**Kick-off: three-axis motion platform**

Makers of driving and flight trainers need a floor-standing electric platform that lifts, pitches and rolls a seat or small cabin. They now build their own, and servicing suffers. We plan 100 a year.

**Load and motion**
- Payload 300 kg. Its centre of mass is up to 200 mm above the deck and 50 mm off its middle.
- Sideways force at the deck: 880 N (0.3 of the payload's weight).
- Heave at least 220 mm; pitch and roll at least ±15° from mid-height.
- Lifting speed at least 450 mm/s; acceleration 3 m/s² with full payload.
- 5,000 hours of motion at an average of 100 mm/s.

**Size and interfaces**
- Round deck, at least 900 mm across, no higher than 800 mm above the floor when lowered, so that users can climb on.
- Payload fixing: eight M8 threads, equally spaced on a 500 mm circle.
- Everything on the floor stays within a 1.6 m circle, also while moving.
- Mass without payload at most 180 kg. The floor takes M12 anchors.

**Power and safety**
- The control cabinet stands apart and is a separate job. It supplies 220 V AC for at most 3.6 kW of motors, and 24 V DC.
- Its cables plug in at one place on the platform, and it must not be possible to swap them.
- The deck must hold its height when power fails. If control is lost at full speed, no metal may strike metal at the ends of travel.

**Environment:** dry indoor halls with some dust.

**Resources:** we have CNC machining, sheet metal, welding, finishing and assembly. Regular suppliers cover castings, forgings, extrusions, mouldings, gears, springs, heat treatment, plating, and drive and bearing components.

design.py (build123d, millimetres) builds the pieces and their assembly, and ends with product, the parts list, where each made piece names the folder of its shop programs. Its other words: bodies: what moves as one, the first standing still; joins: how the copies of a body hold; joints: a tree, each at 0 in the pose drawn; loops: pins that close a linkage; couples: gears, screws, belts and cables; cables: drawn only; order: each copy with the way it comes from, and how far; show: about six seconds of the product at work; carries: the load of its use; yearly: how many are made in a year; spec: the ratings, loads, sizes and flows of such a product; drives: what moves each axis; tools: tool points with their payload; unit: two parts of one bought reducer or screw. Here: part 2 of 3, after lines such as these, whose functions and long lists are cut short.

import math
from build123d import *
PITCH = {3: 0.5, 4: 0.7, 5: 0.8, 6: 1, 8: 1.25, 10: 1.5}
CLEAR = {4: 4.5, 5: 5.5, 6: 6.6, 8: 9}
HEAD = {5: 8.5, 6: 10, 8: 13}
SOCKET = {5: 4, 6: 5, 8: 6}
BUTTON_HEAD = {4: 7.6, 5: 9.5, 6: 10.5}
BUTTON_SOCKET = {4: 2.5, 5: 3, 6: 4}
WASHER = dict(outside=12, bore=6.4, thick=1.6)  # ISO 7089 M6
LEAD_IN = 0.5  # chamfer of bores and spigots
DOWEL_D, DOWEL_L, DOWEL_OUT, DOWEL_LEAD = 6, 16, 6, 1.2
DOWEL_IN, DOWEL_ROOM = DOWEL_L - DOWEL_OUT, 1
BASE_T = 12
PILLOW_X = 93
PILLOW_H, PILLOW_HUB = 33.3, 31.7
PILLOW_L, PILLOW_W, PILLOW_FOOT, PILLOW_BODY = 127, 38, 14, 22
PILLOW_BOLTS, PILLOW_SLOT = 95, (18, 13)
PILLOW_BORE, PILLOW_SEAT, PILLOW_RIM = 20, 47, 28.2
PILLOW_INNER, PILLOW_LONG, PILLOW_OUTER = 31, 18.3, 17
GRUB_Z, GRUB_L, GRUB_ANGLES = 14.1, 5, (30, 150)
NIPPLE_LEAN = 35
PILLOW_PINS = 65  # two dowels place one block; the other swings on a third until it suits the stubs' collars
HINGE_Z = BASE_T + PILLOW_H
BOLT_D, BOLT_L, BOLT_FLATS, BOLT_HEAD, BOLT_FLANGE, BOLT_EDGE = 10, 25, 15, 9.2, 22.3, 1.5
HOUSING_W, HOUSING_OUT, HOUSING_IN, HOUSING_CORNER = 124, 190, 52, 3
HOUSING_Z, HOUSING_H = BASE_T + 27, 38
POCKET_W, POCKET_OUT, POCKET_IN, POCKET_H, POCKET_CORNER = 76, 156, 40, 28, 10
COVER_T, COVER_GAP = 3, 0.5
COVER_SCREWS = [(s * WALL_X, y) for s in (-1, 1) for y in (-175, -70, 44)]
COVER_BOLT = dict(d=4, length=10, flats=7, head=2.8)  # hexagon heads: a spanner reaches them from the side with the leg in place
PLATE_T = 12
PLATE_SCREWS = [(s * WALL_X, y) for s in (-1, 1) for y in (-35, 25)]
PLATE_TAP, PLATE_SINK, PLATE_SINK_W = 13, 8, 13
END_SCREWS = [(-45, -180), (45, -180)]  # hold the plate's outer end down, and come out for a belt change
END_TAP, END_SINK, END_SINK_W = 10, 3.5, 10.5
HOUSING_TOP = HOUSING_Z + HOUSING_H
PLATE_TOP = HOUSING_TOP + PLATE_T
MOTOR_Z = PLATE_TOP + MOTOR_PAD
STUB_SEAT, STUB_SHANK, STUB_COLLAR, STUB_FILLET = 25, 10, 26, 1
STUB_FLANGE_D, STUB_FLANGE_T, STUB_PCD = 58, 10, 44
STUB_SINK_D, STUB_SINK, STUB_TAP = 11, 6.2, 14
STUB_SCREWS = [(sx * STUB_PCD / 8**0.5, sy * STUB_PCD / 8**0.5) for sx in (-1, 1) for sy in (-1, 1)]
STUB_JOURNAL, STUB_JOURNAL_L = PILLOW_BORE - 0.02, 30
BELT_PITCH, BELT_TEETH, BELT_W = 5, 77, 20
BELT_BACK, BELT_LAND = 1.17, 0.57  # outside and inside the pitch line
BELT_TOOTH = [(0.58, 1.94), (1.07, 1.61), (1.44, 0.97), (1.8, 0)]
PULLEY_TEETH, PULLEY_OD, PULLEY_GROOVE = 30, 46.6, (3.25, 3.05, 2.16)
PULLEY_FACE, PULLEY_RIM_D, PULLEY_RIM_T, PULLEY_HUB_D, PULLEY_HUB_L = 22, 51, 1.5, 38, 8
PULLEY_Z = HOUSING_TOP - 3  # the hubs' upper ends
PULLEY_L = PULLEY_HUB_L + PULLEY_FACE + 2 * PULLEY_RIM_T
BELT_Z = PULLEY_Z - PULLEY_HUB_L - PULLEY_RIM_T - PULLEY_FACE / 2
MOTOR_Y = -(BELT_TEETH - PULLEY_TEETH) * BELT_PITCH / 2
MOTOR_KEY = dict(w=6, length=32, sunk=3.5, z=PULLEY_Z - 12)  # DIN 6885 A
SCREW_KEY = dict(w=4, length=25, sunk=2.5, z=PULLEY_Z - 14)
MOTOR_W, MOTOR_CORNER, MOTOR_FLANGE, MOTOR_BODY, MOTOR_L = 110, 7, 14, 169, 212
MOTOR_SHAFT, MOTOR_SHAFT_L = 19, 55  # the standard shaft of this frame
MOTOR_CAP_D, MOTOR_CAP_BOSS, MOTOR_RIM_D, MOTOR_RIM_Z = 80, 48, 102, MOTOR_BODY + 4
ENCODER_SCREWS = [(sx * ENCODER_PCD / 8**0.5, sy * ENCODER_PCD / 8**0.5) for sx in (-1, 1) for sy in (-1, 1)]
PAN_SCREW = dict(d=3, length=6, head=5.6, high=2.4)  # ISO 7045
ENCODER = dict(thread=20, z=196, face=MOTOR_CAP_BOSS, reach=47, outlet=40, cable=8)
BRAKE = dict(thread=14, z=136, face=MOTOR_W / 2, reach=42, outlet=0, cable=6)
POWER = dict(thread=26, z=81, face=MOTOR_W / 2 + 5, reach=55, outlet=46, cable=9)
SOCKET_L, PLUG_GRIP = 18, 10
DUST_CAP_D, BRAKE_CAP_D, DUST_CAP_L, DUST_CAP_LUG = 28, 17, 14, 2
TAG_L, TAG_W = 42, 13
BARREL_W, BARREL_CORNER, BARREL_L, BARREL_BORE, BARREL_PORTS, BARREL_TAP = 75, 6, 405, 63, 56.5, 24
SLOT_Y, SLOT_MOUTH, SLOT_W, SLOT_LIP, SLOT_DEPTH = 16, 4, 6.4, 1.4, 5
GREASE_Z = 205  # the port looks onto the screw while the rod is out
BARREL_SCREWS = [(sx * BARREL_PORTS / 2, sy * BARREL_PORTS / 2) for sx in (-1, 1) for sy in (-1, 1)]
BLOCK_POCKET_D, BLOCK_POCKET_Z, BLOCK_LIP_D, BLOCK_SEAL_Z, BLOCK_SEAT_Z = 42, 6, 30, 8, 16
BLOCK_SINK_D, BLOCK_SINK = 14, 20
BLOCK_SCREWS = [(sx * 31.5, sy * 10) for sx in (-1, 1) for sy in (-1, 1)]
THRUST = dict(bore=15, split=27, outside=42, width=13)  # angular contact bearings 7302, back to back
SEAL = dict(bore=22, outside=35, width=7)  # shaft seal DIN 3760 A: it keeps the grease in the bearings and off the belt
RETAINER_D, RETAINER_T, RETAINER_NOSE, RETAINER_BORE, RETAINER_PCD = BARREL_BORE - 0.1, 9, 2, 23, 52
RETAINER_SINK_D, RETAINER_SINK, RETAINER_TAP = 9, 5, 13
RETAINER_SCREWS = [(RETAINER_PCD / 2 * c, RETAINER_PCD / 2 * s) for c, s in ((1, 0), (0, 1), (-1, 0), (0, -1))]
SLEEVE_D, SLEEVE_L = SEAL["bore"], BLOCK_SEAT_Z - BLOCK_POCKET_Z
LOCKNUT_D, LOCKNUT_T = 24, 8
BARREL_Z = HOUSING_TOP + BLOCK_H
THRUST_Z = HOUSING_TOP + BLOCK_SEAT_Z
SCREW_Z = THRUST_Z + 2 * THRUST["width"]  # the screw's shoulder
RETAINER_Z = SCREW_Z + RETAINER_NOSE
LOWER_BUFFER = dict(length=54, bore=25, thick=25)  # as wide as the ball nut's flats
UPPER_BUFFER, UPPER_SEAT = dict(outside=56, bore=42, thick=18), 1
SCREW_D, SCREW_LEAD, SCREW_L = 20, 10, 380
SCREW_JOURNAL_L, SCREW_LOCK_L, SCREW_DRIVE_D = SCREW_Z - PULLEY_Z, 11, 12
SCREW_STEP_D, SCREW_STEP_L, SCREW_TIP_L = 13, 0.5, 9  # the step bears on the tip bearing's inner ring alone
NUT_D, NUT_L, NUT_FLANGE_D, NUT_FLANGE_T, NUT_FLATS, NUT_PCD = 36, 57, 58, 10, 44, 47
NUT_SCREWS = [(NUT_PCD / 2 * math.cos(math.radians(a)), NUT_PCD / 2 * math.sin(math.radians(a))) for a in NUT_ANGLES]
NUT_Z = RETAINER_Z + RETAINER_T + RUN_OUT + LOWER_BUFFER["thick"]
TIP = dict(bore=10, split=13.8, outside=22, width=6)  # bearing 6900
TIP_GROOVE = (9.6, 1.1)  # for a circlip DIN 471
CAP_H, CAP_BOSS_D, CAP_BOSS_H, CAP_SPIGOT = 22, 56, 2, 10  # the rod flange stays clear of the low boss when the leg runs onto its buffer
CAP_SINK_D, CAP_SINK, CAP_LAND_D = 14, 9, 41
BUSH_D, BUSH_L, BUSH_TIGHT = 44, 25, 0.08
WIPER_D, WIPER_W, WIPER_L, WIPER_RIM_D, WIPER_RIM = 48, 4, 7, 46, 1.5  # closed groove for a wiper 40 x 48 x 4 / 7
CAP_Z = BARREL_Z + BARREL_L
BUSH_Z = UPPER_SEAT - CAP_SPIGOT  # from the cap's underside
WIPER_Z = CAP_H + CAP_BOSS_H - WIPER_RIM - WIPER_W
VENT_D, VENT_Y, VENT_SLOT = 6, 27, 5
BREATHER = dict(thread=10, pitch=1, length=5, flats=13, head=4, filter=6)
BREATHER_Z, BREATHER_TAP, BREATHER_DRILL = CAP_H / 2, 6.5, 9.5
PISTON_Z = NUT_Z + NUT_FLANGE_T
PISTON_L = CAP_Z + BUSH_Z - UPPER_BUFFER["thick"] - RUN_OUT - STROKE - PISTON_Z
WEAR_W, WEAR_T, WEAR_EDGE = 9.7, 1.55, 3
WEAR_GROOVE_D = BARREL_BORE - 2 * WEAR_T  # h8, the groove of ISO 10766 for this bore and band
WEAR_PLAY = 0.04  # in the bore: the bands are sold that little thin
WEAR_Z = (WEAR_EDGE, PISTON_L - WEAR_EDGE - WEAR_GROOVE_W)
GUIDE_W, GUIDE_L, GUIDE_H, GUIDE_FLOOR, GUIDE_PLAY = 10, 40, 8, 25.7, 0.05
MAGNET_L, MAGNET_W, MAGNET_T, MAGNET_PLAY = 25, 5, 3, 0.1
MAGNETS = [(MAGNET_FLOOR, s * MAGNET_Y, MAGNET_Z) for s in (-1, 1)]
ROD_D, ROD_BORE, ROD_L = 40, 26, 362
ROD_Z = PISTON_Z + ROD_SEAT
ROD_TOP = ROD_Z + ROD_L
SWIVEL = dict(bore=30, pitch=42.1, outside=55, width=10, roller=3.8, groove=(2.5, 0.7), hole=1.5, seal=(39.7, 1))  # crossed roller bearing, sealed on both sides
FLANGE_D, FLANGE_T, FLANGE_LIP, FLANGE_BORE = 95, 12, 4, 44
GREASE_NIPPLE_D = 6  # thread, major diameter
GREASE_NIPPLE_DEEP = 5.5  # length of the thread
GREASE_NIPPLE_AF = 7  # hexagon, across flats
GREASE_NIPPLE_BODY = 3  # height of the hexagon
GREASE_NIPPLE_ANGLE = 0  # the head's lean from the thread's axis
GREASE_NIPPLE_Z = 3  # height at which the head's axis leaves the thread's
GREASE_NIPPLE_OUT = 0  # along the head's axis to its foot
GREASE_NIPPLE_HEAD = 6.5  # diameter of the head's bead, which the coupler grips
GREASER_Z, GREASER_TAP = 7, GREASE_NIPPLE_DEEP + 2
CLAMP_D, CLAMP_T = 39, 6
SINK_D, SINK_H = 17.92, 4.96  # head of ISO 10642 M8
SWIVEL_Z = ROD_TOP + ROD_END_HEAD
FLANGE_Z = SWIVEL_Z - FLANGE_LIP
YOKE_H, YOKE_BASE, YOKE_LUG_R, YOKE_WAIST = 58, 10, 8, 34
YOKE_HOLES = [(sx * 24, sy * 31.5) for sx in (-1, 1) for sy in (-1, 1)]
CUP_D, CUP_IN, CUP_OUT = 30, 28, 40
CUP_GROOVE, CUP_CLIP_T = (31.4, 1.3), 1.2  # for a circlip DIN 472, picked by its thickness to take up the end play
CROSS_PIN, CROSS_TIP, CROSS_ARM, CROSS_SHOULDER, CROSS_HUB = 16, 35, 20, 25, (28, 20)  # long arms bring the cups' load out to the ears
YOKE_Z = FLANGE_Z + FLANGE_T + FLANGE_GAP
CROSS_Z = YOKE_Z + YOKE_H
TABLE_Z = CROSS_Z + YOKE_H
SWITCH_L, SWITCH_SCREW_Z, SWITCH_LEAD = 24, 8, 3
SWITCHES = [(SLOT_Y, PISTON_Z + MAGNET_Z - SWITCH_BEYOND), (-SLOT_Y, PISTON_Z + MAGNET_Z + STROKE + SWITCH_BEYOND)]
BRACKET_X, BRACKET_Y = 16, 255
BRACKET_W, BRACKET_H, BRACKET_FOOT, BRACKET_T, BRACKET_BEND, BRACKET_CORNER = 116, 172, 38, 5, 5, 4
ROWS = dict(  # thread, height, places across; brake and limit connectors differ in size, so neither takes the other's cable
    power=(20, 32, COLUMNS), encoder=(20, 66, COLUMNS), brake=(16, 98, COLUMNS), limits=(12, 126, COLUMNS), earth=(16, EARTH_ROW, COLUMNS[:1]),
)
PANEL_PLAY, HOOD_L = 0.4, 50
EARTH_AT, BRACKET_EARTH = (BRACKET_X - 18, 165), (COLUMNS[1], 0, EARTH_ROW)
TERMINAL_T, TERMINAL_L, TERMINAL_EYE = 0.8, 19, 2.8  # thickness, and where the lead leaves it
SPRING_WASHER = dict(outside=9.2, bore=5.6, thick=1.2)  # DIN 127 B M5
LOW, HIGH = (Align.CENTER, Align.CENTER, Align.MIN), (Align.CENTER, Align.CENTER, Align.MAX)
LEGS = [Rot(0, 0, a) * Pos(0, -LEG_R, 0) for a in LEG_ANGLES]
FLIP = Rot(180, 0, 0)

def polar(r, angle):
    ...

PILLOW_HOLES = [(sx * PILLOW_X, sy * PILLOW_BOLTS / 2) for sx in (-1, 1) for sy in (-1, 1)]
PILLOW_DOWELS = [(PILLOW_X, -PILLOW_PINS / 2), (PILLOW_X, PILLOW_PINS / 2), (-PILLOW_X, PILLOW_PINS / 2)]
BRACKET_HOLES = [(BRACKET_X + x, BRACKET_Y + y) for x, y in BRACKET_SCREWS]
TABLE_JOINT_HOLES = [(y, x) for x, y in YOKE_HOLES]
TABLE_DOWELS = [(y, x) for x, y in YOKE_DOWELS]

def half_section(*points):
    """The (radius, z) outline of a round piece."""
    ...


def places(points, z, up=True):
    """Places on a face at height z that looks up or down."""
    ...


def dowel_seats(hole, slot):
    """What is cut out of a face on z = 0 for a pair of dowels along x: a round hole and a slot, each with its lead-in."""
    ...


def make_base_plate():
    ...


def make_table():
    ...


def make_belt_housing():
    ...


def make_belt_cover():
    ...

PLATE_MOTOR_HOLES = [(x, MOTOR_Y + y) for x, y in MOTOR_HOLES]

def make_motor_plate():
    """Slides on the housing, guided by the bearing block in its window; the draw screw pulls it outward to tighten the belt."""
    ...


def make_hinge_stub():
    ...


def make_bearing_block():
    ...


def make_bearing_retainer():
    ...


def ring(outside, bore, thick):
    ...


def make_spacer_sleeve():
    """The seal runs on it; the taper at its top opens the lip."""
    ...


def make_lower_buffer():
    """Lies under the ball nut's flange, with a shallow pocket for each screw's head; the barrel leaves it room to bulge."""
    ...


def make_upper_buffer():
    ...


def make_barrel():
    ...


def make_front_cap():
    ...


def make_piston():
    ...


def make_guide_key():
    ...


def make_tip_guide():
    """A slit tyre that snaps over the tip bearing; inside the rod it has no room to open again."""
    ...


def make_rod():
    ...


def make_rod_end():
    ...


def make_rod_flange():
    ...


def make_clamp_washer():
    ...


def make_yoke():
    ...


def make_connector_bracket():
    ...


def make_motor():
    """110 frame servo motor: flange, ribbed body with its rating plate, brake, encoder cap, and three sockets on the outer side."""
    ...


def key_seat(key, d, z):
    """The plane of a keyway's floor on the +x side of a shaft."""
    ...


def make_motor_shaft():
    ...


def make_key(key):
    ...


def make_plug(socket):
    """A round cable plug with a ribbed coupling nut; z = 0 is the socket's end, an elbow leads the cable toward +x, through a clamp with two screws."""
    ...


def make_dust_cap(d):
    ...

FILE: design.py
def make_pulley(bore, key):
    mouth, floor, depth = PULLEY_GROOVE
    with BuildSketch() as groove:
        Polygon((0.3, mouth / 2), (-depth, floor / 2), (-depth, -floor / 2), (0.3, -mouth / 2), align=None)
        fillet(groove.vertices().sort_by(Axis.X)[:2], 1.48)
    with BuildPart() as pulley:
        with BuildSketch(Plane.XY.offset(PULLEY_HUB_L + PULLEY_RIM_T)):
            Circle(PULLEY_OD / 2)
            with PolarLocations(PULLEY_OD / 2, PULLEY_TEETH):
                add(groove.sketch, mode=Mode.SUBTRACT)
        extrude(amount=PULLEY_FACE)
        with Locations((0, 0, PULLEY_HUB_L), (0, 0, PULLEY_L - PULLEY_RIM_T)):
            Cylinder(PULLEY_RIM_D / 2, PULLEY_RIM_T, align=LOW)
        Cylinder(PULLEY_HUB_D / 2, PULLEY_HUB_L, align=LOW)
        Hole(bore / 2)
        Box(key_top(key, bore) + 0.3, key["w"], PULLEY_L, align=(Align.MIN, Align.CENTER, Align.MIN), mode=Mode.SUBTRACT)
        with Locations(Pos(PULLEY_HUB_D / 2, 0, PULLEY_HUB_L / 2) * Rot(0, 90, 0)):  # set screw M5, over the key
            Hole(5 / 2, PULLEY_HUB_D / 2 - key_top(key, bore))
    return pulley.part


def key_top(key, d):
    return d / 2 - key["sunk"] + key["w"]


def make_belt():
    r, run = PULLEY_TEETH * BELT_PITCH / (2 * math.pi), -MOTOR_Y

    def point(s, h):  # s along the pitch line, h outside it
        lap, s = divmod(s, run + math.pi * r)
        turn = max(s - run, 0) / r
        x, y = min(s, run) + (r + h) * math.sin(turn), (r + h) * math.cos(turn)
        return (run - x, -y) if lap else (x, y)

    tooth = [(-u, h) for u, h in BELT_TOOTH[::-1]] + BELT_TOOTH
    with BuildPart() as belt:
        with BuildSketch():
            with Locations((run / 2, 0)):
                SlotCenterToCenter(run, 2 * (r + BELT_BACK))
            Polygon(*[point((k + 0.5) * BELT_PITCH + u, -BELT_LAND - h) for k in range(BELT_TEETH) for u, h in tooth][::-1], align=None, mode=Mode.SUBTRACT)
        extrude(amount=BELT_W / 2, both=True)
    return belt.part


def make_ball_screw():
    journal, end = THRUST["bore"] / 2, -SCREW_JOURNAL_L - PULLEY_L
    r, drive, tip, groove, c = SCREW_D / 2, SCREW_DRIVE_D / 2, TIP["bore"] / 2, SCREW_L + TIP["width"], LEAD_IN
    step, track = SCREW_STEP_D / 2, SCREW_L - SCREW_STEP_L
    with BuildPart() as screw:
        revolve(half_section(
            (0, end), (drive - c, end), (drive, end + c), (drive, -SCREW_JOURNAL_L), (journal, -SCREW_JOURNAL_L), (journal, 0), (r, 0),
            (r, track - 1), (r - 1, track), (step, track), (step, SCREW_L), (tip, SCREW_L), (tip, groove),
            (TIP_GROOVE[0] / 2, groove), (TIP_GROOVE[0] / 2, groove + TIP_GROOVE[1]), (tip, groove + TIP_GROOVE[1]), (tip, SCREW_L + SCREW_TIP_L - c), (tip - c, SCREW_L + SCREW_TIP_L), (0, SCREW_L + SCREW_TIP_L)), Axis.Z)
        with BuildSketch(key_seat(SCREW_KEY, SCREW_DRIVE_D, SCREW_KEY["z"] - SCREW_Z)):
            SlotOverall(SCREW_KEY["length"], SCREW_KEY["w"])
        extrude(amount=SCREW_KEY["w"], mode=Mode.SUBTRACT)
    return screw.part


def make_ball_nut():
    with BuildPart() as nut:
        Cylinder(NUT_FLANGE_D / 2, NUT_FLANGE_T, align=LOW)
        Box(NUT_FLANGE_D, NUT_FLATS, NUT_FLANGE_T, align=LOW, mode=Mode.INTERSECT)
        Cylinder(NUT_D / 2 - 0.01, NUT_L, align=LOW)
        chamfer(nut.edges().sort_by(Axis.Z)[-1], 0.8)
        Hole(SCREW_D / 2 + 0.05)
        with Locations(*NUT_SCREWS):
            Hole(CLEAR[6] / 2)
        with Locations((0, 0, 0), (0, 0, NUT_L)):  # seats of its wipers
            Hole(SCREW_D / 2 + 3, 1)
    return nut.part


def make_lock_nut():
    with BuildPart() as nut:
        revolve(half_section((THRUST["bore"] / 2, 0), (LOCKNUT_D / 2, 0), (LOCKNUT_D / 2, LOCKNUT_T - 1.5), (SLEEVE_D / 2, LOCKNUT_T), (THRUST["bore"] / 2, LOCKNUT_T)), Axis.Z)
        with PolarLocations(LOCKNUT_D / 2, 4):
            Box(3, 4, LOCKNUT_T, align=LOW, mode=Mode.SUBTRACT)
    return nut.part


def make_inner_ring(bearing):
    return ring(bearing["split"], bearing["bore"], bearing["width"])


def make_outer_ring(bearing):
    with BuildPart() as outer:
        Cylinder(bearing["outside"] / 2, bearing["width"], align=LOW)
        chamfer(outer.edges().filter_by(GeomType.CIRCLE), 0.3)
        Hole(bearing["split"] / 2 + 0.05)
    return outer.part


def make_swivel_ring(outer):
    p, h, b = SWIVEL["pitch"] / 2, SWIVEL["roller"] / 2**0.5, SWIVEL["width"]
    r, gap, way = (SWIVEL["outside"] / 2, p + 0.25, -1) if outer else (SWIVEL["bore"] / 2, p - 0.25, 1)
    with BuildPart() as part:
        revolve(half_section((r + way * LEAD_IN, 0), (gap, 0), (gap, b / 2 - h), (p + h + (0.1 if outer else 0) + 0.15, b / 2), (gap, b / 2 + h), (gap, b), (r + way * LEAD_IN, b), (r, b - LEAD_IN), (r, LEAD_IN)), Axis.Z)
        (track, deep), (wide, sunk) = SWIVEL["seal"], SWIVEL["groove"]
        for z in (0, b - deep):
            lip, inset = (track / 2 + 0.02, 0.2) if outer else (track / 2, 0)
            revolve(half_section((lip, z + inset), (gap, z + inset), (gap, z + deep - inset), (lip, z + deep - inset)), Axis.Z, mode=Mode.ADD if outer else Mode.SUBTRACT)
        if outer:  # the grease groove, and two holes from it to the rollers
            revolve(half_section((r - sunk, (b - wide) / 2), (r, (b - wide) / 2), (r, (b + wide) / 2), (r - sunk, (b + wide) / 2)), Axis.Z, mode=Mode.SUBTRACT)
            with Locations(Pos(0, 0, b / 2) * Rot(0, 90, 0)):
                Hole(SWIVEL["hole"] / 2)
    return part.part


def make_grease_nipple_nipple():
    lean = math.radians(GREASE_NIPPLE_ANGLE)
    along = (math.sin(lean), 0, math.cos(lean))
    with BuildPart() as nipple:
        Cylinder(GREASE_NIPPLE_D / 2, GREASE_NIPPLE_DEEP, align=(Align.CENTER, Align.CENTER, Align.MAX))
        chamfer(nipple.edges().group_by(Axis.Z)[0], 0.6)
        with BuildSketch():
            RegularPolygon(GREASE_NIPPLE_AF / 2, 6, major_radius=False, rotation=30)  # a flat faces +x
        extrude(amount=GREASE_NIPPLE_BODY)
        with BuildSketch(Plane(origin=(0, 0, GREASE_NIPPLE_Z), x_dir=(along[2], 0, -along[0]), z_dir=(0, -1, 0))):  # half the head
            f = GREASE_NIPPLE_OUT
            Polygon((0, 0), (3, 0), (3, f), (2.45, f + 1.4), (2.45, f + 2.8), (GREASE_NIPPLE_HEAD / 2, f + 3.8), (GREASE_NIPPLE_HEAD / 2, f + 4.9), (1.6, f + 7.5), (0, f + 7.5), align=None)
        revolve(axis=Axis((0, 0, GREASE_NIPPLE_Z), along))
        with Locations(Plane(origin=(0, 0, GREASE_NIPPLE_Z), x_dir=(along[2], 0, -along[0]), z_dir=along).offset(GREASE_NIPPLE_OUT + 7.5)):
            Cylinder(1, 1, mode=Mode.SUBTRACT)
            with Locations((0, 0, -0.9)):
                Sphere(0.9)  # the ball that closes it
        with Locations((0, 0, -GREASE_NIPPLE_DEEP)):
            Cylinder(1.25, GREASE_NIPPLE_DEEP + GREASE_NIPPLE_Z, align=(Align.CENTER, Align.CENTER, Align.MIN), mode=Mode.SUBTRACT)
    return nipple.part


def make_split_ring(outside, bore, length):
    """A wrapped bush or wear band, with its joint at 45 degrees."""
    with BuildPart() as part:
        add(ring(outside, bore, length))
        Box(outside, 0.4, length, rotation=(0, 0, 45), align=(Align.MIN, Align.CENTER, Align.MIN), mode=Mode.SUBTRACT)
    return part.part


def make_wiper():
    """Drawn free: its lip presses on the rod, its back in the groove."""
    heel, lip, back, neck = ROD_D / 2 + 1, ROD_D / 2 - 0.3, WIPER_D / 2 + 0.1, WIPER_RIM_D / 2 - 0.2
    with BuildPart() as wiper:
        revolve(half_section(
            (heel, 0), (back, 0), (back, WIPER_W), (neck, WIPER_W), (neck - 0.3, WIPER_W + WIPER_RIM), (lip + 0.8, WIPER_L), (lip, WIPER_L), (lip, WIPER_L - 1), (heel, WIPER_W - 1)), Axis.Z)
    return wiper.part


def make_shaft_seal():
    """Drawn free, its open side up: the lip presses on the sleeve, the rim in the block."""
    r, rim, w = SEAL["bore"] / 2, SEAL["outside"] / 2 + 0.1, SEAL["width"]
    with BuildPart() as seal:
        revolve(half_section(
            (r + 1.5, 0), (rim - 0.5, 0), (rim, 0.7), (rim, w - 0.7), (rim - 0.5, w), (rim - 1.8, w), (rim - 1.8, 2),
            (r + 2.1, 2), (r + 1.8, 3), (r + 2.5, w - 1.4), (r + 2.1, w - 0.4), (r + 1.4, w - 0.4), (r - 0.3, w - 2), (r + 1.4, 2)), Axis.Z)
    return seal.part


def make_breather():
    """A brass body with a cone of sintered bronze."""
    flats, head = BREATHER["flats"], BREATHER["head"]
    with BuildPart() as breather:
        extrude(hex_socket(flats, 0), head)
        revolve(half_section(*shank(BREATHER["thread"], BREATHER["length"]), (BREATHER["thread"] / 2, 0), (0, 0)), Axis.Z)
        with Locations((0, 0, head)):
            Cone(flats / 2 - 1, flats / 2 - 2, BREATHER["filter"], align=LOW)
        Hole(VENT_D / 2, head + BREATHER["filter"] - 2)
    return breather.part


def make_dowel():
    """The tapered end, at z = 0, is pressed in."""
    r = DOWEL_D / 2
    with BuildPart() as dowel:
        revolve(half_section((0, 0), (r - 0.3, 0), (r, DOWEL_LEAD), (r, DOWEL_L), (0, DOWEL_L)), Axis.Z)
        fillet(dowel.edges().sort_by(Axis.Z)[-1], LEAD_IN)
    return dowel.part


def make_cross():
    with BuildPart() as cross:
        Cylinder(CROSS_HUB[0] / 2, CROSS_HUB[1] + 2)
        fillet(cross.edges().filter_by(GeomType.CIRCLE), 3)
        pin, arm = CROSS_PIN / 2, CROSS_ARM / 2
        with PolarLocations(0, 4):
            add(Rot(0, 90, 0) * revolve(half_section((0, 0), (arm, 0), (arm, CROSS_SHOULDER), (pin, CROSS_SHOULDER), (pin, CROSS_TIP - 0.8), (pin - 0.8, CROSS_TIP), (0, CROSS_TIP)), Axis.Z, mode=Mode.PRIVATE))
    return cross.part


def make_needle_cup():
    """Cup, needles and seal in one; z counts from the cross's centre."""
    r, bore, end = CUP_D / 2, CROSS_PIN / 2 + 0.02, CROSS_TIP + 0.02
    with BuildPart() as cup:
        revolve(half_section((bore, CROSS_SHOULDER + 0.2), (r - 3.5, CROSS_SHOULDER + 0.2), (r - 2, CUP_IN), (r - LEAD_IN, CUP_IN), (r, CUP_IN + LEAD_IN), (r, CUP_OUT - LEAD_IN), (r - LEAD_IN, CUP_OUT), (8, CUP_OUT), (8, CUP_OUT + 2), (0, CUP_OUT + 2), (0, end), (bore, end)), Axis.Z)
    return cup.part


def make_bore_circlip():
    outer, width, lug, gap = CUP_GROOVE[0] / 2, 3, 4.8, 5.6
    with BuildPart() as clip:
        with BuildSketch():
            Circle(outer)
            with Locations((0, -0.2 * width)):
                Circle(outer - 0.8 * width, mode=Mode.SUBTRACT)
            with Locations(*[(s * (gap / 2 + 2), lug / 2 + 0.8 - outer) for s in (-1, 1)]):
                Circle(lug / 2)
                Circle(1, mode=Mode.SUBTRACT)
            Circle(outer, mode=Mode.INTERSECT)
            Rectangle(gap, 2 * outer, align=(Align.CENTER, Align.MAX), mode=Mode.SUBTRACT)
        extrude(amount=CUP_CLIP_T)
    return clip.part


def make_shaft_circlip():
    inner, width, lug, gap = TIP_GROOVE[0] / 2, 1.8, 3.3, 2.8
    with BuildPart() as clip:
        with BuildSketch():
            with Locations((0, 0.2 * width)):
                Circle(inner + 0.8 * width)
            with Locations(*[(s * (gap / 2 + 1.3), -inner - 0.9) for s in (-1, 1)]):
                Circle(lug / 2)
                Circle(0.75, mode=Mode.SUBTRACT)
            Circle(inner, mode=Mode.SUBTRACT)
            Rectangle(gap, 4 * inner, align=(Align.CENTER, Align.MAX), mode=Mode.SUBTRACT)
        extrude(amount=1)
    return clip.part


NIPPLE = Pos(0, 0, PILLOW_H) * Rot(0, NIPPLE_LEAN, 0) * Pos(0, 0, PILLOW_HUB + 3)
GRUBS = [Pos(0, 0, GRUB_Z) * Rot(0, 0, a) * Rot(0, 90, 0) for a in GRUB_ANGLES]  # on the axis, z along each grub screw


def make_pillow_block():
    with BuildPart() as housing:
        with BuildSketch():
            RectangleRounded(PILLOW_L, PILLOW_W, 6)
        extrude(amount=PILLOW_FOOT)
        fillet(housing.edges().group_by(Axis.Z)[-1], 2)
        with BuildSketch(Plane.XZ):
            with Locations((0, PILLOW_H)):
                Circle(PILLOW_HUB)
            Polygon((-1.12 * PILLOW_HUB, PILLOW_FOOT / 2), (1.12 * PILLOW_HUB, PILLOW_FOOT / 2), (PILLOW_HUB, PILLOW_H), (-PILLOW_HUB, PILLOW_H), align=None)
        extrude(amount=PILLOW_BODY / 2, both=True)
        fillet([e for e in housing.edges().filter_by(Plane.XZ) if e.center().Z > PILLOW_FOOT + 1], 3)
        with Locations(NIPPLE):
            Cylinder(3.5, 6, align=HIGH)
            Cylinder(2.2, 4, align=LOW)
        with Locations((0, 0, PILLOW_H)):
            Sphere(PILLOW_SEAT / 2 + 0.02, mode=Mode.SUBTRACT)  # the insert swivels in this seat
        Box(1.7 * PILLOW_HUB, PILLOW_W - 14, 0.6 * PILLOW_FOOT, mode=Mode.SUBTRACT)
        with BuildSketch():
            with Locations((-PILLOW_BOLTS / 2, 0), (PILLOW_BOLTS / 2, 0)):
                SlotOverall(*PILLOW_SLOT)
        extrude(amount=PILLOW_FOOT, mode=Mode.SUBTRACT)
        add(dowel_seats((PILLOW_PINS / 2, 0), (-PILLOW_PINS / 2, 0)), mode=Mode.SUBTRACT)
    return housing.part


def make_pillow_outer_ring():
    with BuildPart() as outer:
        Sphere(PILLOW_SEAT / 2)
        Cylinder(PILLOW_SEAT, PILLOW_OUTER, mode=Mode.INTERSECT)
        Hole(PILLOW_RIM / 2 + 0.05)
        with Locations((0, 0, -PILLOW_OUTER / 2), (0, 0, PILLOW_OUTER / 2)):  # the seals lie a little deep
            Hole(PILLOW_SEAT / 2 - 4, 1.2)
    return outer.part


def make_pillow_inner_ring():
    with BuildPart() as inner:
        with Locations((0, 0, PILLOW_LONG)):
            Cylinder(PILLOW_RIM / 2, PILLOW_INNER, align=HIGH)
        chamfer(inner.edges().filter_by(GeomType.CIRCLE), LEAD_IN)
        Hole(PILLOW_BORE / 2)
        chamfer(inner.edges().filter_by(GeomType.CIRCLE).sort_by(SortBy.RADIUS)[:2], STUB_FILLET)
        with Locations(*GRUBS):  # tapped M6
            Cylinder(6 / 2, PILLOW_RIM, align=LOW, mode=Mode.SUBTRACT)
    return inner.part


def make_flange_bolt():
    r, pitch, land = BOLT_D / 2, PITCH[BOLT_D], 0.475 * BOLT_FLATS
    with BuildPart() as bolt:
        extrude(hex_socket(BOLT_FLATS, 0), BOLT_HEAD)
        Cone(land + 1.732 * BOLT_HEAD, land, BOLT_HEAD, align=LOW, mode=Mode.INTERSECT)
        slope = BOLT_EDGE + 0.22 * (BOLT_FLANGE - BOLT_FLATS)
        revolve(half_section((0, -BOLT_L), (r - 0.7 * pitch, -BOLT_L), (r, pitch - BOLT_L), (r, 0), (BOLT_FLANGE / 2, 0), (BOLT_FLANGE / 2, BOLT_EDGE), (BOLT_FLATS / 2, slope), (0, slope)), Axis.Z)
    return bolt.part


def make_nipple_cap():
    with BuildPart() as cap:
        Cylinder(4.2, 7, align=LOW)
        fillet(cap.edges().sort_by(Axis.Z)[-1], 1.5)
        with Locations((0, -9, 1)):  # pull tab
            Box(6, 14, 2)
        Hole(2.16, 4)
    return cap.part


def make_switch():
    """Hall switch for a T-slot; x = 0 is the barrel's face."""
    with BuildPart() as switch:
        with Locations((-SLOT_LIP, 0, 0)):
            Box(SLOT_DEPTH - SLOT_LIP - 0.3, SLOT_W - 0.9, SWITCH_L, align=(Align.MAX, Align.CENTER, Align.CENTER))
            Box(SLOT_LIP, SLOT_MOUTH - 0.2, SWITCH_L, align=(Align.MIN, Align.CENTER, Align.CENTER))
        with Locations(Pos(0, 0, SWITCH_SCREW_Z) * Rot(0, 90, 0)):
            Hole(3 / 2)
    return switch.part


def make_panel_connector(thread):
    """A round panel connector with a sealed cable hood; z = 0 is the panel's near face, the hood lies above it."""
    r = thread / 2
    with BuildPart() as connector:
        revolve(half_section((0, -6), (r - 2, -6), (r - 2, -18), (r, -18), (r, 0), (r + 3, 0), (r + 3, 3), (r + 1, 3), (r + 1, HOOD_L - 12), (r - 2, HOOD_L - 4), (r - 2, HOOD_L), (0, HOOD_L)), Axis.Z)
        with Locations((0, 0, -6)):
            with PolarLocations(r / 2.5, 4):
                Cylinder(0.8, 9, align=HIGH)
    return connector.part


PANEL_NUTS = {12: (15, 2.5), 16: (19, 2.8), 20: (24, 3)}  # thread: across flats, height
PANEL_PITCH = {12: 1, 16: 1.5, 20: 1.5}


def make_panel_nut(thread):
    flats, thick = PANEL_NUTS[thread]
    with BuildPart() as nut:
        with BuildSketch():
            RegularPolygon(flats / 2, 6, major_radius=False)
        extrude(amount=thick)
        Cone(0.48 * flats + 1.73 * thick, 0.48 * flats, thick, align=LOW, mode=Mode.INTERSECT)
        Hole(thread / 2)
    return nut.part


def make_earth_terminal():
    with BuildPart() as terminal:
        Cylinder(4.75, TERMINAL_T, align=LOW)
        Box(4, 10, TERMINAL_T, align=(Align.CENTER, Align.MAX, Align.MIN))
        with Locations(Pos(0, 10 - TERMINAL_L, TERMINAL_EYE) * Rot(90, 0, 0)):
            Cylinder(2.7, 10, align=LOW)
        Hole(5.3 / 2)
    return terminal.part


def make_spring_washer():
    r = SPRING_WASHER["outside"] / 2
    with BuildPart() as washer:
        add(ring(**SPRING_WASHER))
        with Locations(Pos(r, 0, SPRING_WASHER["thick"] / 2) * Rot(30, 0, 0)):  # the slanting split
            Box(r, 0.3, r, mode=Mode.SUBTRACT)
    return washer.part


def make_tag(cable):
    """A flag marker on a sleeve, round a cable that runs along z."""
    with BuildPart() as tag:
        Cylinder(cable / 2 + 0.6, TAG_W)
        with Locations((cable / 2 + 4, 0, 0)):
            Box(10, 1.2, TAG_W / 2)
        with BuildSketch(Plane.XZ):
            with Locations((cable / 2 + 7 + TAG_L / 2, 0)):
                RectangleRounded(TAG_L, TAG_W, 2)
        extrude(amount=0.6, both=True)
        Hole(cable / 2)
    return tag.part


def hex_socket(key, z):
    with BuildSketch(Plane.XY.offset(z)) as sketch:
        RegularPolygon(key / 2, 6, major_radius=False)
    return sketch.sketch


def shank(d, length):
    """The (radius, z) outline of a screw's point."""
    c = min(0.12 * d, 0.6)
    return [(0, -length), (d / 2 - c, -length), (d / 2, c - length)]


def make_cap_screw(d, length):
    with BuildPart() as screw:
        revolve(half_section(*shank(d, length), (d / 2, 0), (HEAD[d] / 2, 0), (HEAD[d] / 2, 0.9 * d), (HEAD[d] / 2 - 0.1 * d, d), (0, d)), Axis.Z)
        extrude(hex_socket(SOCKET[d], d), -0.55 * d, mode=Mode.SUBTRACT)
    return screw.part


def make_button_screw(d, length):
    r = BUTTON_HEAD[d] / 2
    with BuildPart() as screw:
        with BuildSketch(Plane.XZ):
            with BuildLine():
                Polyline((0.4 * d, 0.55 * d), (0, 0.55 * d), *shank(d, length), (d / 2, 0), (r, 0), (r, 0.08 * d))
                RadiusArc((0.4 * d, 0.55 * d), (r, 0.08 * d), d)
            make_face()
        revolve(axis=Axis.Z)
        extrude(hex_socket(BUTTON_SOCKET[d], 0.55 * d), -0.33 * d, mode=Mode.SUBTRACT)
    return screw.part


def make_pan_screw(d, length, head, high):
    with BuildPart() as screw:
        revolve(half_section(*shank(d, length), (d / 2, 0), (head / 2, 0), (head / 2, high), (0, high)), Axis.Z)
        fillet(screw.edges().filter_by(GeomType.CIRCLE).sort_by(Axis.Z)[-1], high / 2)
        with Locations((0, 0, high)):  # the cross recess
            for turn in (0, 90):
                Box(d, d / 4, high / 2, rotation=(0, 0, turn), align=HIGH, mode=Mode.SUBTRACT)
    return screw.part


def make_hex_bolt(d, length, flats, head):
    with BuildPart() as bolt:
        extrude(hex_socket(flats, 0), head)
        Cone(flats / 2 + 1.25 * head, flats / 2, head, align=LOW, mode=Mode.INTERSECT)
        revolve(half_section(*shank(d, length), (d / 2, 0), (0, 0)), Axis.Z)
    return bolt.part


def make_sunk_screw(length):
    with BuildPart() as screw:
        revolve(half_section(*shank(8, length), (4, -SINK_H), (SINK_D / 2, 0), (0, 0)), Axis.Z)
        extrude(hex_socket(5, 0), -3, mode=Mode.SUBTRACT)
    return screw.part


def make_set_screw(d, length):
    with BuildPart() as screw:
        revolve(half_section(*shank(d, length), (d / 2, 0), (0, 0)), Axis.Z)
        extrude(hex_socket(d / 2, 0), -0.4 * length, mode=Mode.SUBTRACT)
    return screw.part


def make_magnet():
    with BuildPart() as magnet:
        Box(MAGNET_L, MAGNET_W, MAGNET_T, align=LOW)
        chamfer(magnet.edges().filter_by(Axis.X), 0.2)
    return magnet.part


# ---------------------------------------------------------------- places in a leg

SIDES = [Rot(0, 0, 0), Rot(0, 0, 180)]
PILLOWS = [side * Pos(PILLOW_X, 0, BASE_T) * Rot(0, 0, -90) for side in SIDES]
PILLOW_RINGS = [p * Pos(0, 0, PILLOW_H) * Rot(90, 0, 0) for p in PILLOWS]
GRUB_PLACES = [p * grub * Pos(0, 0, STUB_JOURNAL / 2 + GRUB_L) for p in PILLOW_RINGS for grub in GRUBS]
STUBS = [side * Pos(HOUSING_W / 2, 0, HINGE_Z) * Rot(0, 90, 0) for side in SIDES]
STUB_SCREW_PLACES = [stub * place for stub in STUBS for place in places(STUB_SCREWS, STUB_FLANGE_T - STUB_SINK)]
MOTOR = Pos(0, MOTOR_Y, MOTOR_Z)
MOTOR_AXIS = Pos(0, MOTOR_Y, 0)
SCREW_TURN = Rot(0, 0, 90)  # puts the pulley's grooves in step with the belt
THRUSTS = [Pos(0, 0, THRUST_Z + k * THRUST["width"]) for k in (0, 1)]
TIP_PLACE = Pos(0, 0, SCREW_Z + SCREW_L)
GUIDES = [Plane((0, s * GUIDE_FLOOR, PISTON_Z + PISTON_L / 2), x_dir=(0, 0, 1), z_dir=(0, s, 0)).location for s in (-1, 1)]
YOKES = [Pos(0, 0, YOKE_Z), Pos(0, 0, TABLE_Z) * Rot(0, 0, 90) * FLIP]
CUPS = [Pos(0, 0, CROSS_Z) * Rot(0, 0, a) * Rot(0, 90, 0) * Rot(0, 0, 90) for a in (0, 180, 90, 270)]  # two in the lower yoke, two in the upper
SWITCH_PLACES = [Pos(BARREL_W / 2, y, z) for y, z in SWITCHES]
DUST_CAPS = [MOTOR * Pos(-26, y, z) * Rot(0, -90, 0) for y, z in ((-103, 162), (-135, 48))]  # they hang below the encoder and power plugs
BRAKE_CAP = MOTOR * Pos(-30, -83, 97)
EARTHS = [Pos(*EARTH_AT, BASE_T), Pos(BRACKET_X, BRACKET_Y, BASE_T) * Pos(BRACKET_EARTH) * Rot(90, 0, 0) * Rot(0, 0, 180)]  # on the base, and on the bracket


def plug_place(socket):
    return MOTOR * Plane((0, -socket["face"] - SOCKET_L, socket["z"]), x_dir=(-1, 0, 0), z_dir=(0, -1, 0)).location


def set_screw_place(key, bore, length=6):
    return Pos(key_top(key, bore) + length, 0, PULLEY_Z - PULLEY_HUB_L / 2) * Rot(0, 90, 0)


def panel_places(*kinds):
    return [Pos(BRACKET_X + x, BRACKET_Y, BASE_T + ROWS[kind][1]) * Rot(90, 0, 0) for kind in kinds for x in ROWS[kind][2]]


def each_leg(piece, *where):
    return [leg * place * piece for leg in LEGS for place in where]


# ---------------------------------------------------------------- cables

# Each cable leaves its plug in a free loop, which is the slack for the foot hinge; points in the leg
LOOPS = dict(
    encoder=[(-84, -222, 281), (-108, -172, 212), (-100, -80, 158), (-84, 10, 125), (-76, 70, 101)],
    brake=[(6, -262, 230), (29, -276, 220), (68, -262, 190), (106, -195, 156), (80, -100, 122), (76, 10, 103), (70, 66, 89)],
    power=[(-88, -238, 173), (-116, -170, 155), (-112, -70, 127), (-102, 10, 105), (-96, 70, 87)],
)
FLAGS = dict(encoder=(-0.6, -0.4, 0.7), power=(-1, 0, -0.2), brake=(-0.45, 0, -0.9))  # the way a tag points; it sits on the loop's second point
# Spare length lies in five coils on the base: centre, outer radius, turns in a layer
COILS = dict(front=((-45, -168), 154, 4), right=((218, 22), 102, 4), right_back=((160, 208), 90, 4), left=((-238, 0), 88, 6), left_back=((-150, 172), 96, 4))
TIES = dict(front=100, right=60, right_back=20, left=80, left_back=0)  # each coil is tied at this angle, and opposite

# (leg, cable): coil, height over the base, layers, sense, angle in, angle out, points from there to the bracket
RUNS = {
    (1, "power"): ("front", 4, 2, -1, 205, 150, [(-95, 20, 24), (6, 108, 36)]),
    (1, "encoder"): ("front", 23, 2, -1, 195, 140, [(-75, 20, 44), (8, 108, 68)]),
    (1, "brake"): ("front", 40, 2, 1, 340, 25, [(35, 20, 66), (16, 116, 100)]),
    (2, "power"): ("right", 4, 4, -1, 320, 200, [(74, 95, 32)]),
    (2, "encoder"): ("right_back", 4, 4, -1, 280, 255, [(76, 118, 52)]),
    (2, "brake"): ("right_back", 38, 2, -1, 300, 250, [(74, 128, 86)]),
    (3, "power"): ("left_back", 4, 4, 1, 230, 295, [(-42, 118, 36)]),
    (3, "encoder"): ("left_back", 42, 2, 1, 220, 300, [(-42, 120, 74)]),
    (3, "brake"): ("left", 4, 4, 1, 190, 330, [(-100, 45, 40), (-40, 124, 96)]),
}
LANES = (14, 44, -44)  # each leg's switch leads rise beside its column
SOCKETS = dict(encoder=ENCODER, brake=BRAKE, power=POWER)
UP, OUTWARD, ACROSS = Vector(0, 0, 1), Vector(0, -1, 0), Vector(1, 0, 0)


def way(leg, direction):
    return (leg * Pos(direction)).position - leg.position


def heading(before, point, after):
    """The way a cable runs through a point; it lies level where it stops rising or falling."""
    way_on = (point - before).normalized() + (after - point).normalized()
    level = (point.Z - before.Z) * (after.Z - point.Z) < 1e-6
    return Vector(way_on.X, way_on.Y, 0 if level else way_on.Z).normalized()


def tag_place(kind):
    before, point, after = map(Vector, LOOPS[kind][:3])
    along, flag = heading(before, point, after), Vector(FLAGS[kind])
    return Plane(point, x_dir=flag - along * along.dot(flag), z_dir=along).location


def loop_points(leg, kind):
    """From the plug, straight through the tag's sleeve, to the base."""
    socket, (first, _, *rest) = SOCKETS[kind], map(Pos, LOOPS[kind])
    start = plug_place(socket) * Pos(socket["outlet"], 0, socket["reach"])
    sleeve = [tag_place(kind) * Pos(0, 0, s * TAG_W / 2) for s in (-1, 1)]
    return [(leg * p).position for p in (start, first, *sleeve, *rest)]


def cable(d, points, start, end, finish="black rubber"):
    """A cable through (body, point) pairs, which leaves along start and arrives along end."""
    spots = [Vector(p) for _, p in points]
    ways = [start, *[heading(*three) for three in zip(spots, spots[1:], spots[2:])], end]
    return {"d": d, "finish": finish, "through": [[body, [round(v, 2) for v in p], [round(v, 3) for v in w]] for (body, _), p, w in zip(points, spots, ways)]}


def coil_points(d, coil, height, layers, sense, enter, leave):
    """Layer on layer from the top down, in toward the eye and out again."""
    (x, y), radius, turns = COILS[coil]
    sweep = layers * turns * 360 + (sense * (leave - enter)) % 360
    steps, pitch, points = round(sweep / 60), d + 0.5, []
    for k in range(steps + 1):
        layer, part = divmod(min(k / steps, 0.9999) * layers, 1)
        r = radius - d / 2 - pitch * turns * (1 - part if layer % 2 else part) + (d if k in (0, steps) else 0)
        dx, dy = polar(r, enter + sense * sweep * k / steps)
        points.append((x + dx, y + dy, BASE_T + height + d / 2 + pitch * (layers - 1 - layer)))
    return points


def hood(k, kind, aside=0):
    """The last two points of a cable of leg k, straight into its connector on the bracket."""
    x, z = BRACKET_X + ROWS[kind][2][k - 1] + aside, BASE_T + ROWS[kind][1]
    return [(x, BRACKET_Y - HOOD_L - 30, z), (x, BRACKET_Y - HOOD_L, z)]


def motor_cable(k, kind):
    leg, socket, (*coil, lane) = LEGS[k - 1], SOCKETS[kind], RUNS[k, kind]
    lying = coil_points(socket["cable"], *coil) + lane + hood(k, kind)
    return cable(socket["cable"], [(f"leg {k}", p) for p in loop_points(leg, kind)] + [("base", p) for p in lying], way(leg, -ACROSS if socket["outlet"] else OUTWARD), -OUTWARD)


def switch_lead(k, y, z):
    """Down the slot, out of the notch, over the motor plate, and along the base under the coils."""
    leg, x, aside = LEGS[k - 1], BARREL_W / 2 - (SLOT_LIP + SLOT_DEPTH) / 2, math.copysign(SWITCH_LEAD / 2 + 0.1, y)
    floor = BASE_T + SWITCH_LEAD / 2 + 0.2
    slot = [(x, y, z - SWITCH_L / 2), (x, y, BARREL_Z + 3), (x, y, BARREL_Z), (x + 10, y + 2, BARREL_Z - 18)]
    down = [(47 - aside, 46, PLATE_TOP + 10), (36 - aside, 64, PLATE_TOP - 18), (20 - aside, 64, 40)]
    lying = [(leg * Pos(x, y, floor)).position for x, y in ((-aside, 84), (-aside, 110), (-aside, 250))]
    port = BRACKET_X + LANES[k - 1]
    lane = [(port - aside, 60, floor), (port - aside, 126, 118)]
    return cable(SWITCH_LEAD, [(f"leg {k}", (leg * Pos(*p)).position) for p in slot + down] + [("base", p) for p in lying + lane + hood(k, "limits", -aside)], -UP, -OUTWARD)


def cap_cord(k, socket, place, finish="black rubber"):
    """From a screw of the socket's flange to the crown of its cap."""
    leg, corner, crown = LEGS[k - 1], socket["thread"] / 2 + 2, place.z_axis.direction
    start = (MOTOR * Pos(-corner, -socket["face"] - 4, socket["z"] - corner)).position
    points = (start, start + Vector(-9, -11, -5), place.position + crown * 10 + Vector(0, 4, 2), place.position)
    return cable(1.5, [(f"leg {k}", (leg * Pos(p)).position) for p in points], way(leg, OUTWARD), way(leg, -crown), finish)


def earth_leads():
    """From the terminals on the base and on the bracket into the earth connector's hood."""
    ways = [[(-5, -21, 19), (-3, -14, 120)], [(-2, -22, 22), (-20, -77, 22), (-29, -97, 1)]]  # from each terminal's end
    for place, offsets, aside in zip(EARTHS, ways, (-2.4, 2.4)):
        start = (place * Pos(0, -TERMINAL_L, TERMINAL_EYE)).position
        points = [start, *[start + Vector(offset) for offset in offsets], *hood(1, "earth", aside)]
        yield cable(4, [("base", p) for p in points], -place.y_axis.direction, -OUTWARD, "green rubber")


def coil_tie(coil, angle):
    """A cord knotted round the turns of a coil."""
    (x, y), outer, turns = COILS[coil]
    stack = [(SOCKETS[kind]["cable"] + 0.5, height, layers) for (_, kind), (name, height, layers, *_) in RUNS.items() if name == coil]
    inner = outer - max(pitch for pitch, _, _ in stack) * (turns + 1)
    top = max(height + pitch * layers for pitch, height, layers in stack)
    loop = [(outer + 2, top / 2), (outer - 3, top), (inner + 3, top), (inner - 2, top / 2), (inner + 3, 3), (outer - 3, 3), (outer + 2, top / 2 - 1)]
    return cable(1.5, [("base", Vector(x, y, BASE_T + z) + Vector(polar(r, angle))) for r, z in loop], UP, UP)


if __name__ == "__main__":
    m6x16, m6x20, m8x20, m8x25, m8x30 = (make_cap_screw(*size) for size in ((6, 16), (6, 20), (8, 20), (8, 25), (8, 30)))
    assembly = Compound(children=[
        Pos(0, 0, 0) * make_base_plate(),  # Base plate-1
        Pos(0, 0, TABLE_Z) * make_table(),  # Table-1
        *each_leg(make_dowel(), *places(PILLOW_DOWELS, BASE_T - DOWEL_IN)),  # Base dowel
        *each_leg(make_dowel(), *places(TABLE_DOWELS, TABLE_Z + DOWEL_IN, up=False)),  # Table dowel
        *each_leg(make_pillow_block(), *PILLOWS),  # Pillow block
        *each_leg(make_pillow_outer_ring(), *PILLOW_RINGS),  # Pillow outer ring
        *each_leg(make_pillow_inner_ring(), *PILLOW_RINGS),  # Pillow inner ring
        *each_leg(make_set_screw(6, GRUB_L), *GRUB_PLACES),  # Grub screw
        *each_leg(make_nipple_cap(), *[p * NIPPLE for p in PILLOWS]),  # Nipple cap
        *each_leg(make_flange_bolt(), *places(PILLOW_HOLES, BASE_T + PILLOW_FOOT)),  # Pillow bolt
        *each_leg(make_belt_housing(), Pos(0, 0, HOUSING_Z)),  # Belt housing
        *each_leg(make_hinge_stub(), *STUBS),  # Hinge stub
        *each_leg(m6x16, *STUB_SCREW_PLACES),  # Stub screw
        *each_leg(make_belt_cover(), Pos(0, 0, HOUSING_Z - COVER_T)),  # Belt cover
        *each_leg(make_hex_bolt(**COVER_BOLT), *places(COVER_SCREWS, HOUSING_Z - COVER_T, up=False)),  # Cover screw
        *each_leg(make_motor_plate(), Pos(0, 0, HOUSING_TOP)),  # Motor plate
        *each_leg(ring(**WASHER), *places(PLATE_SCREWS, PLATE_TOP - PLATE_SINK)),  # Plate washer
        *each_leg(m6x16, *places(PLATE_SCREWS, PLATE_TOP - PLATE_SINK + WASHER["thick"])),  # Plate screw
        *each_leg(make_button_screw(5, 16), *places(END_SCREWS, PLATE_TOP - END_SINK)),  # End screw
        *each_leg(make_cap_screw(5, 22), Pos(0, HOUSING_IN, HOUSING_TOP + PLATE_T / 2) * Rot(-90, 0, 0)),  # Draw screw
        *each_leg(make_motor(), MOTOR),  # Motor
        *each_leg(make_motor_shaft(), MOTOR),  # Motor shaft
        *each_leg(make_pan_screw(**PAN_SCREW), *[MOTOR * p for p in places(ENCODER_SCREWS, MOTOR_RIM_Z)]),  # Encoder screw
        *each_leg(m8x30, *places(PLATE_MOTOR_HOLES, MOTOR_Z + MOTOR_FLANGE)),  # Motor screw
        *each_leg(make_key(MOTOR_KEY), MOTOR_AXIS * key_seat(MOTOR_KEY, MOTOR_SHAFT, MOTOR_KEY["z"]).location),  # Motor key
        *each_leg(make_pulley(MOTOR_SHAFT, MOTOR_KEY), MOTOR_AXIS * Pos(0, 0, PULLEY_Z) * FLIP),  # Motor pulley
        *each_leg(make_set_screw(5, 6), MOTOR_AXIS * set_screw_place(MOTOR_KEY, MOTOR_SHAFT), SCREW_TURN * set_screw_place(SCREW_KEY, SCREW_DRIVE_D)),  # Pulley set screw
        *each_leg(make_belt(), Pos(0, 0, BELT_Z) * Rot(0, 0, -90)),  # Belt
        *each_leg(make_pulley(SCREW_DRIVE_D, SCREW_KEY), SCREW_TURN * Pos(0, 0, PULLEY_Z) * FLIP),  # Screw pulley
        *each_leg(make_key(SCREW_KEY), SCREW_TURN * key_seat(SCREW_KEY, SCREW_DRIVE_D, SCREW_KEY["z"]).location),  # Screw key
        *each_leg(make_plug(ENCODER), plug_place(ENCODER)),  # Encoder plug
        *each_leg(make_plug(BRAKE), plug_place(BRAKE)),  # Brake plug
        *each_leg(make_plug(POWER), plug_place(POWER)),  # Power plug
        *each_leg(make_dust_cap(DUST_CAP_D), *DUST_CAPS),  # Dust cap
        *each_leg(make_dust_cap(BRAKE_CAP_D), BRAKE_CAP),  # Brake cap
        *each_leg(make_bearing_block(), Pos(0, 0, HOUSING_TOP)),  # Bearing block
        *each_leg(m6x20, *places(BLOCK_SCREWS, HOUSING_Z + POCKET_H, up=False)),  # Block screw
        *each_leg(make_shaft_seal(), Pos(0, 0, HOUSING_TOP + BLOCK_SEAL_Z)),  # Shaft seal
        *each_leg(make_outer_ring(THRUST), *THRUSTS),  # Thrust outer ring
        *each_leg(make_inner_ring(THRUST), *THRUSTS),  # Thrust inner ring
        *each_leg(make_bearing_retainer(), Pos(0, 0, RETAINER_Z)),  # Bearing retainer
        *each_leg(make_cap_screw(5, 16), *places(RETAINER_SCREWS, RETAINER_Z + RETAINER_T - RETAINER_SINK)),  # Retainer screw
        *each_leg(make_lower_buffer(), Pos(0, 0, NUT_Z - LOWER_BUFFER["thick"])),  # Lower buffer
        *each_leg(make_ball_screw(), SCREW_TURN * Pos(0, 0, SCREW_Z)),  # Ball screw
        *each_leg(make_spacer_sleeve(), Pos(0, 0, THRUST_Z - SLEEVE_L)),  # Spacer sleeve
        *each_leg(make_lock_nut(), Pos(0, 0, THRUST_Z - SLEEVE_L - LOCKNUT_T)),  # Lock nut
        *each_leg(make_inner_ring(TIP), TIP_PLACE),  # Tip inner ring
        *each_leg(make_outer_ring(TIP), TIP_PLACE),  # Tip outer ring
        *each_leg(make_tip_guide(), TIP_PLACE),  # Tip guide
        *each_leg(make_shaft_circlip(), TIP_PLACE * Pos(0, 0, TIP["width"])),  # Tip circlip
        *each_leg(make_ball_nut(), Pos(0, 0, NUT_Z)),  # Ball nut
        *each_leg(make_button_screw(6, 20), *places(NUT_SCREWS, NUT_Z, up=False)),  # Nut screw
        *each_leg(make_piston(), Pos(0, 0, PISTON_Z)),  # Piston
        *each_leg(make_magnet(), *[Pos(0, 0, PISTON_Z) * Pos(centre) * Rot(0, 90, 0) for centre in MAGNETS]),  # Magnet
        *each_leg(make_guide_key(), *GUIDES),  # Guide key
        *each_leg(make_split_ring(BARREL_BORE - WEAR_PLAY, WEAR_GROOVE_D, WEAR_W), *[Pos(0, 0, PISTON_Z + z) for z in WEAR_Z]),  # Wear band
        *each_leg(make_rod(), Pos(0, 0, ROD_Z)),  # Rod
        *each_leg(make_barrel(), Pos(0, 0, BARREL_Z)),  # Barrel
        *each_leg(make_cap_screw(8, 50), *places(BARREL_SCREWS, HOUSING_TOP + BLOCK_SINK, up=False)),  # Barrel screw
        *each_leg(make_button_screw(4, 5), Pos(-BARREL_W / 2, 0, BARREL_Z + GREASE_Z) * Rot(0, -90, 0)),  # Grease plug
        *each_leg(make_switch(), *SWITCH_PLACES),  # Limit switch
        *each_leg(make_set_screw(3, SLOT_DEPTH), *[p * Pos(0, 0, SWITCH_SCREW_Z) * Rot(0, 90, 0) for p in SWITCH_PLACES]),  # Switch screw
        *each_leg(make_front_cap(), Pos(0, 0, CAP_Z)),  # Front cap
        *each_leg(make_split_ring(BUSH_D + BUSH_TIGHT, ROD_D, BUSH_L), Pos(0, 0, CAP_Z + BUSH_Z)),  # Rod bush
        *each_leg(make_upper_buffer(), Pos(0, 0, CAP_Z + BUSH_Z - UPPER_BUFFER["thick"])),  # Upper buffer
        *each_leg(make_wiper(), Pos(0, 0, CAP_Z + WIPER_Z)),  # Wiper
        *each_leg(make_breather(), Pos(0, BARREL_W / 2, CAP_Z + BREATHER_Z) * Rot(-90, 0, 0)),  # Breather
        *each_leg(m8x30, *places(BARREL_SCREWS, CAP_Z + CAP_H - CAP_SINK)),  # Cap screw
        *each_leg(make_rod_end(), Pos(0, 0, ROD_TOP)),  # Rod end
        *each_leg(make_swivel_ring(outer=False), Pos(0, 0, SWIVEL_Z)),  # Swivel inner ring
        *each_leg(make_swivel_ring(outer=True), Pos(0, 0, SWIVEL_Z)),  # Swivel outer ring
        *each_leg(make_clamp_washer(), Pos(0, 0, SWIVEL_Z + SWIVEL["width"])),  # Clamp washer
        *each_leg(make_sunk_screw(35), Pos(0, 0, SWIVEL_Z + SWIVEL["width"] + CLAMP_T)),  # Clamp screw
        *each_leg(make_rod_flange(), Pos(0, 0, FLANGE_Z)),  # Rod flange
        *each_leg(make_grease_nipple_nipple(), Pos(0, FLANGE_D / 2, FLANGE_Z + GREASER_Z) * Rot(-90, 0, 0)),  # Grease nipple
        *each_leg(make_yoke(), *YOKES),  # Yoke
        *each_leg(make_cross(), Pos(0, 0, CROSS_Z)),  # Cross
        *each_leg(make_needle_cup(), *CUPS),  # Needle cup
        *each_leg(make_bore_circlip(), *[p * Pos(0, 0, CUP_OUT) for p in CUPS]),  # Cup circlip
        *each_leg(m8x20, *places(YOKE_HOLES, YOKE_Z + YOKE_BASE)),  # Flange screw
        *each_leg(m8x25, *places(TABLE_JOINT_HOLES, TABLE_Z - YOKE_BASE, up=False)),  # Table screw
        Pos(BRACKET_X, BRACKET_Y, BASE_T) * make_connector_bracket(),  # Connector bracket-1
        *[p * m6x16 for p in places(BRACKET_HOLES, BASE_T + BRACKET_T)],  # Bracket screw
        panel_places("power")[0] * make_panel_connector(20),  # First power connector-1
        panel_places("power")[1] * make_panel_connector(20),  # Second power connector-1
        panel_places("power")[2] * make_panel_connector(20),  # Third power connector-1
        panel_places("encoder")[0] * make_panel_connector(20),  # First encoder connector-1
        panel_places("encoder")[1] * make_panel_connector(20),  # Second encoder connector-1
        panel_places("encoder")[2] * make_panel_connector(20),  # Third encoder connector-1
        panel_places("brake")[0] * make_panel_connector(16),  # First brake connector-1
        panel_places("brake")[1] * make_panel_connector(16),  # Second brake connector-1
        panel_places("brake")[2] * make_panel_connector(16),  # Third brake connector-1
        panel_places("limits")[0] * make_panel_connector(12),  # First signal connector-1
        panel_places("limits")[1] * make_panel_connector(12),  # Second signal connector-1
        panel_places("limits")[2] * make_panel_connector(12),  # Third signal connector-1
        *[p * make_panel_connector(16) for p in panel_places("earth")],  # Earth connector
        *[p * Pos(0, 0, -BRACKET_T) * FLIP * make_panel_nut(20) for p in panel_places("power", "encoder")],  # Large panel nut
        *[p * Pos(0, 0, -BRACKET_T) * FLIP * make_panel_nut(16) for p in panel_places("brake", "earth")],  # Small panel nut
        *[p * Pos(0, 0, -BRACKET_T) * FLIP * make_panel_nut(12) for p in panel_places("limits")],  # Signal panel nut
        *[p * make_earth_terminal() for p in EARTHS],  # Earth terminal
        *[p * Pos(0, 0, TERMINAL_T) * make_spring_washer() for p in EARTHS],  # Spring washer
        *[p * Pos(0, 0, TERMINAL_T + SPRING_WASHER["thick"]) * make_cap_screw(5, 10) for p in EARTHS],  # Earth screw
        *each_leg(make_tag(ENCODER["cable"]), tag_place("encoder")),  # Encoder tag
        *each_leg(make_tag(POWER["cable"]), tag_place("power")),  # Power tag
        *each_leg(make_tag(BRAKE["cable"]), tag_place("brake")),  # Brake tag
    ])


# ---------------------------------------------------------------- the product

MOTOR_TORQUE, MOTOR_RPM, OVERLOAD, EFFICIENCY = 4, 3000, 2, 0.9 * 0.95  # N m; the drives limit the current to twice the rated; screw and belt
THRUST_N = round(2000 * math.pi * MOTOR_TORQUE * EFFICIENCY / SCREW_LEAD, -1)
PAYLOAD_KG, SIDE_G = 300, 0.3  # the rated load, and the share of its weight that rocking puts on the table sideways
NUMBERS = (1, 2, 3)
ORDINALS = ("First", "Second", "Third")  # each leg's connectors have a key or coding that fits neither of the other legs


def of(k, name, count=1):
    """The copies of a piece in leg k, which has that many."""
    return [f"{name}-{(k - 1) * count + j + 1}" for j in range(count)]


def at(k, x, y, z):
    return list((LEGS[k - 1] * Pos(x, y, z)).position)


def along(k, x, y, z):
    return list(way(LEGS[k - 1], Vector(x, y, z)))


def made(folder, material, finish, **more):
    return {"folder": folder, "material": material, "finish": finish, **more}


def unit(name, material, finish, grams, **more):
    return {"bought": name, "material": material, "finish": finish, "grams": grams, **more}


def screw(name):
    return {"bought": name, "finish": "blackened steel"}


def thread(male, d, pitch, start, end):
    return {"male": male, "d": d, "pitch": pitch, "from": list(start), "to": list(end)}


def upright(male, d, pitch, z0, z1):
    return thread(male, d, pitch, (0, 0, z0), (0, 0, z1))


def plug(name, socket, finish, grams):
    return unit(name, "zinc", finish, grams, threads=[upright(False, socket["thread"], 1, -PLUG_GRIP, 0)])


def pulley(bore, key, grams):
    z = PULLEY_HUB_L / 2
    return unit(f"timing pulley HTD 5M, 30 teeth, 20 mm belt, bore {bore}, keyway", "aluminium 6061", "aluminium", grams, threads=[thread(False, 5, 0.8, (key_top(key, bore), 0, z), (PULLEY_HUB_D / 2, 0, z))])


def panel_connector(name, d, grams):
    return unit(name, "zinc", "black paint", grams, threads=[upright(True, d, PANEL_PITCH[d], -18, 0)])


def panel_nut(d, grams):
    flats, thick = PANEL_NUTS[d]
    return unit(f"hex lock nut M{d}x{PANEL_PITCH[d]}, {flats} across flats, {thick} high", "brass", "nickel", grams, threads=[upright(False, d, PANEL_PITCH[d], 0, thick)])


ALUMINIUM, BLACK = "aluminium 6061-T6", "black anodised"
SERVO = "AC servo motor 110 frame, 220 V 1.2 kW 5 A, 4 N m, 3000 rpm, with 24 V spring brake 8 N m and 17-bit absolute encoder"
BALL_SCREW = "ball screw and nut 20 x 10, rolled, with end-deflector nut for 3500 rpm, 380 between its shoulders, 14 kN, ends machined"
PILLOW = "cast pillow block bearing unit UCP204 with grease nipple, bore 20, tapped for two grub screws, foot reamed for one dowel and slotted for a second"
ANGULAR = "angular contact ball bearing 7302 B, 15 x 42 x 13, for pairing"
DOWEL = unit("hardened dowel pin 6 m6 x 16, steel, ISO 8734", "hardened steel, 60 HRC", "ground steel", 3.55)
CROSSED = "crossed roller bearing 30 x 55 x 10, sealed on both sides, split outer ring with grease groove and holes, 8.36 kN"

PIECES = {
    "Base plate": made("base_plate", "mild steel S235", "#131316 paint"),
    "Table": made("table", ALUMINIUM, "#55535a paint"),
    "Belt housing": made("belt_housing", ALUMINIUM, BLACK),
    "Belt cover": made("belt_cover", "aluminium 5052-H32", BLACK),
    "Motor plate": made("motor_plate", ALUMINIUM, BLACK),
    "Hinge stub": made("hinge_stub", "steel C45", "blackened steel"),
    "Bearing block": made("bearing_block", ALUMINIUM, BLACK),
    "Bearing retainer": made("bearing_retainer", "steel C45", "blackened steel"),
    "Spacer sleeve": made("spacer_sleeve", "steel C45", "ground steel"),
    "Lower buffer": made("lower_buffer", "TPU", "black rubber"),
    "Upper buffer": made("upper_buffer", "TPU", "black rubber"),
    "Barrel": made("barrel", "aluminium 6063-T6", "anodised aluminium"),
    "Front cap": made("front_cap", ALUMINIUM, BLACK),
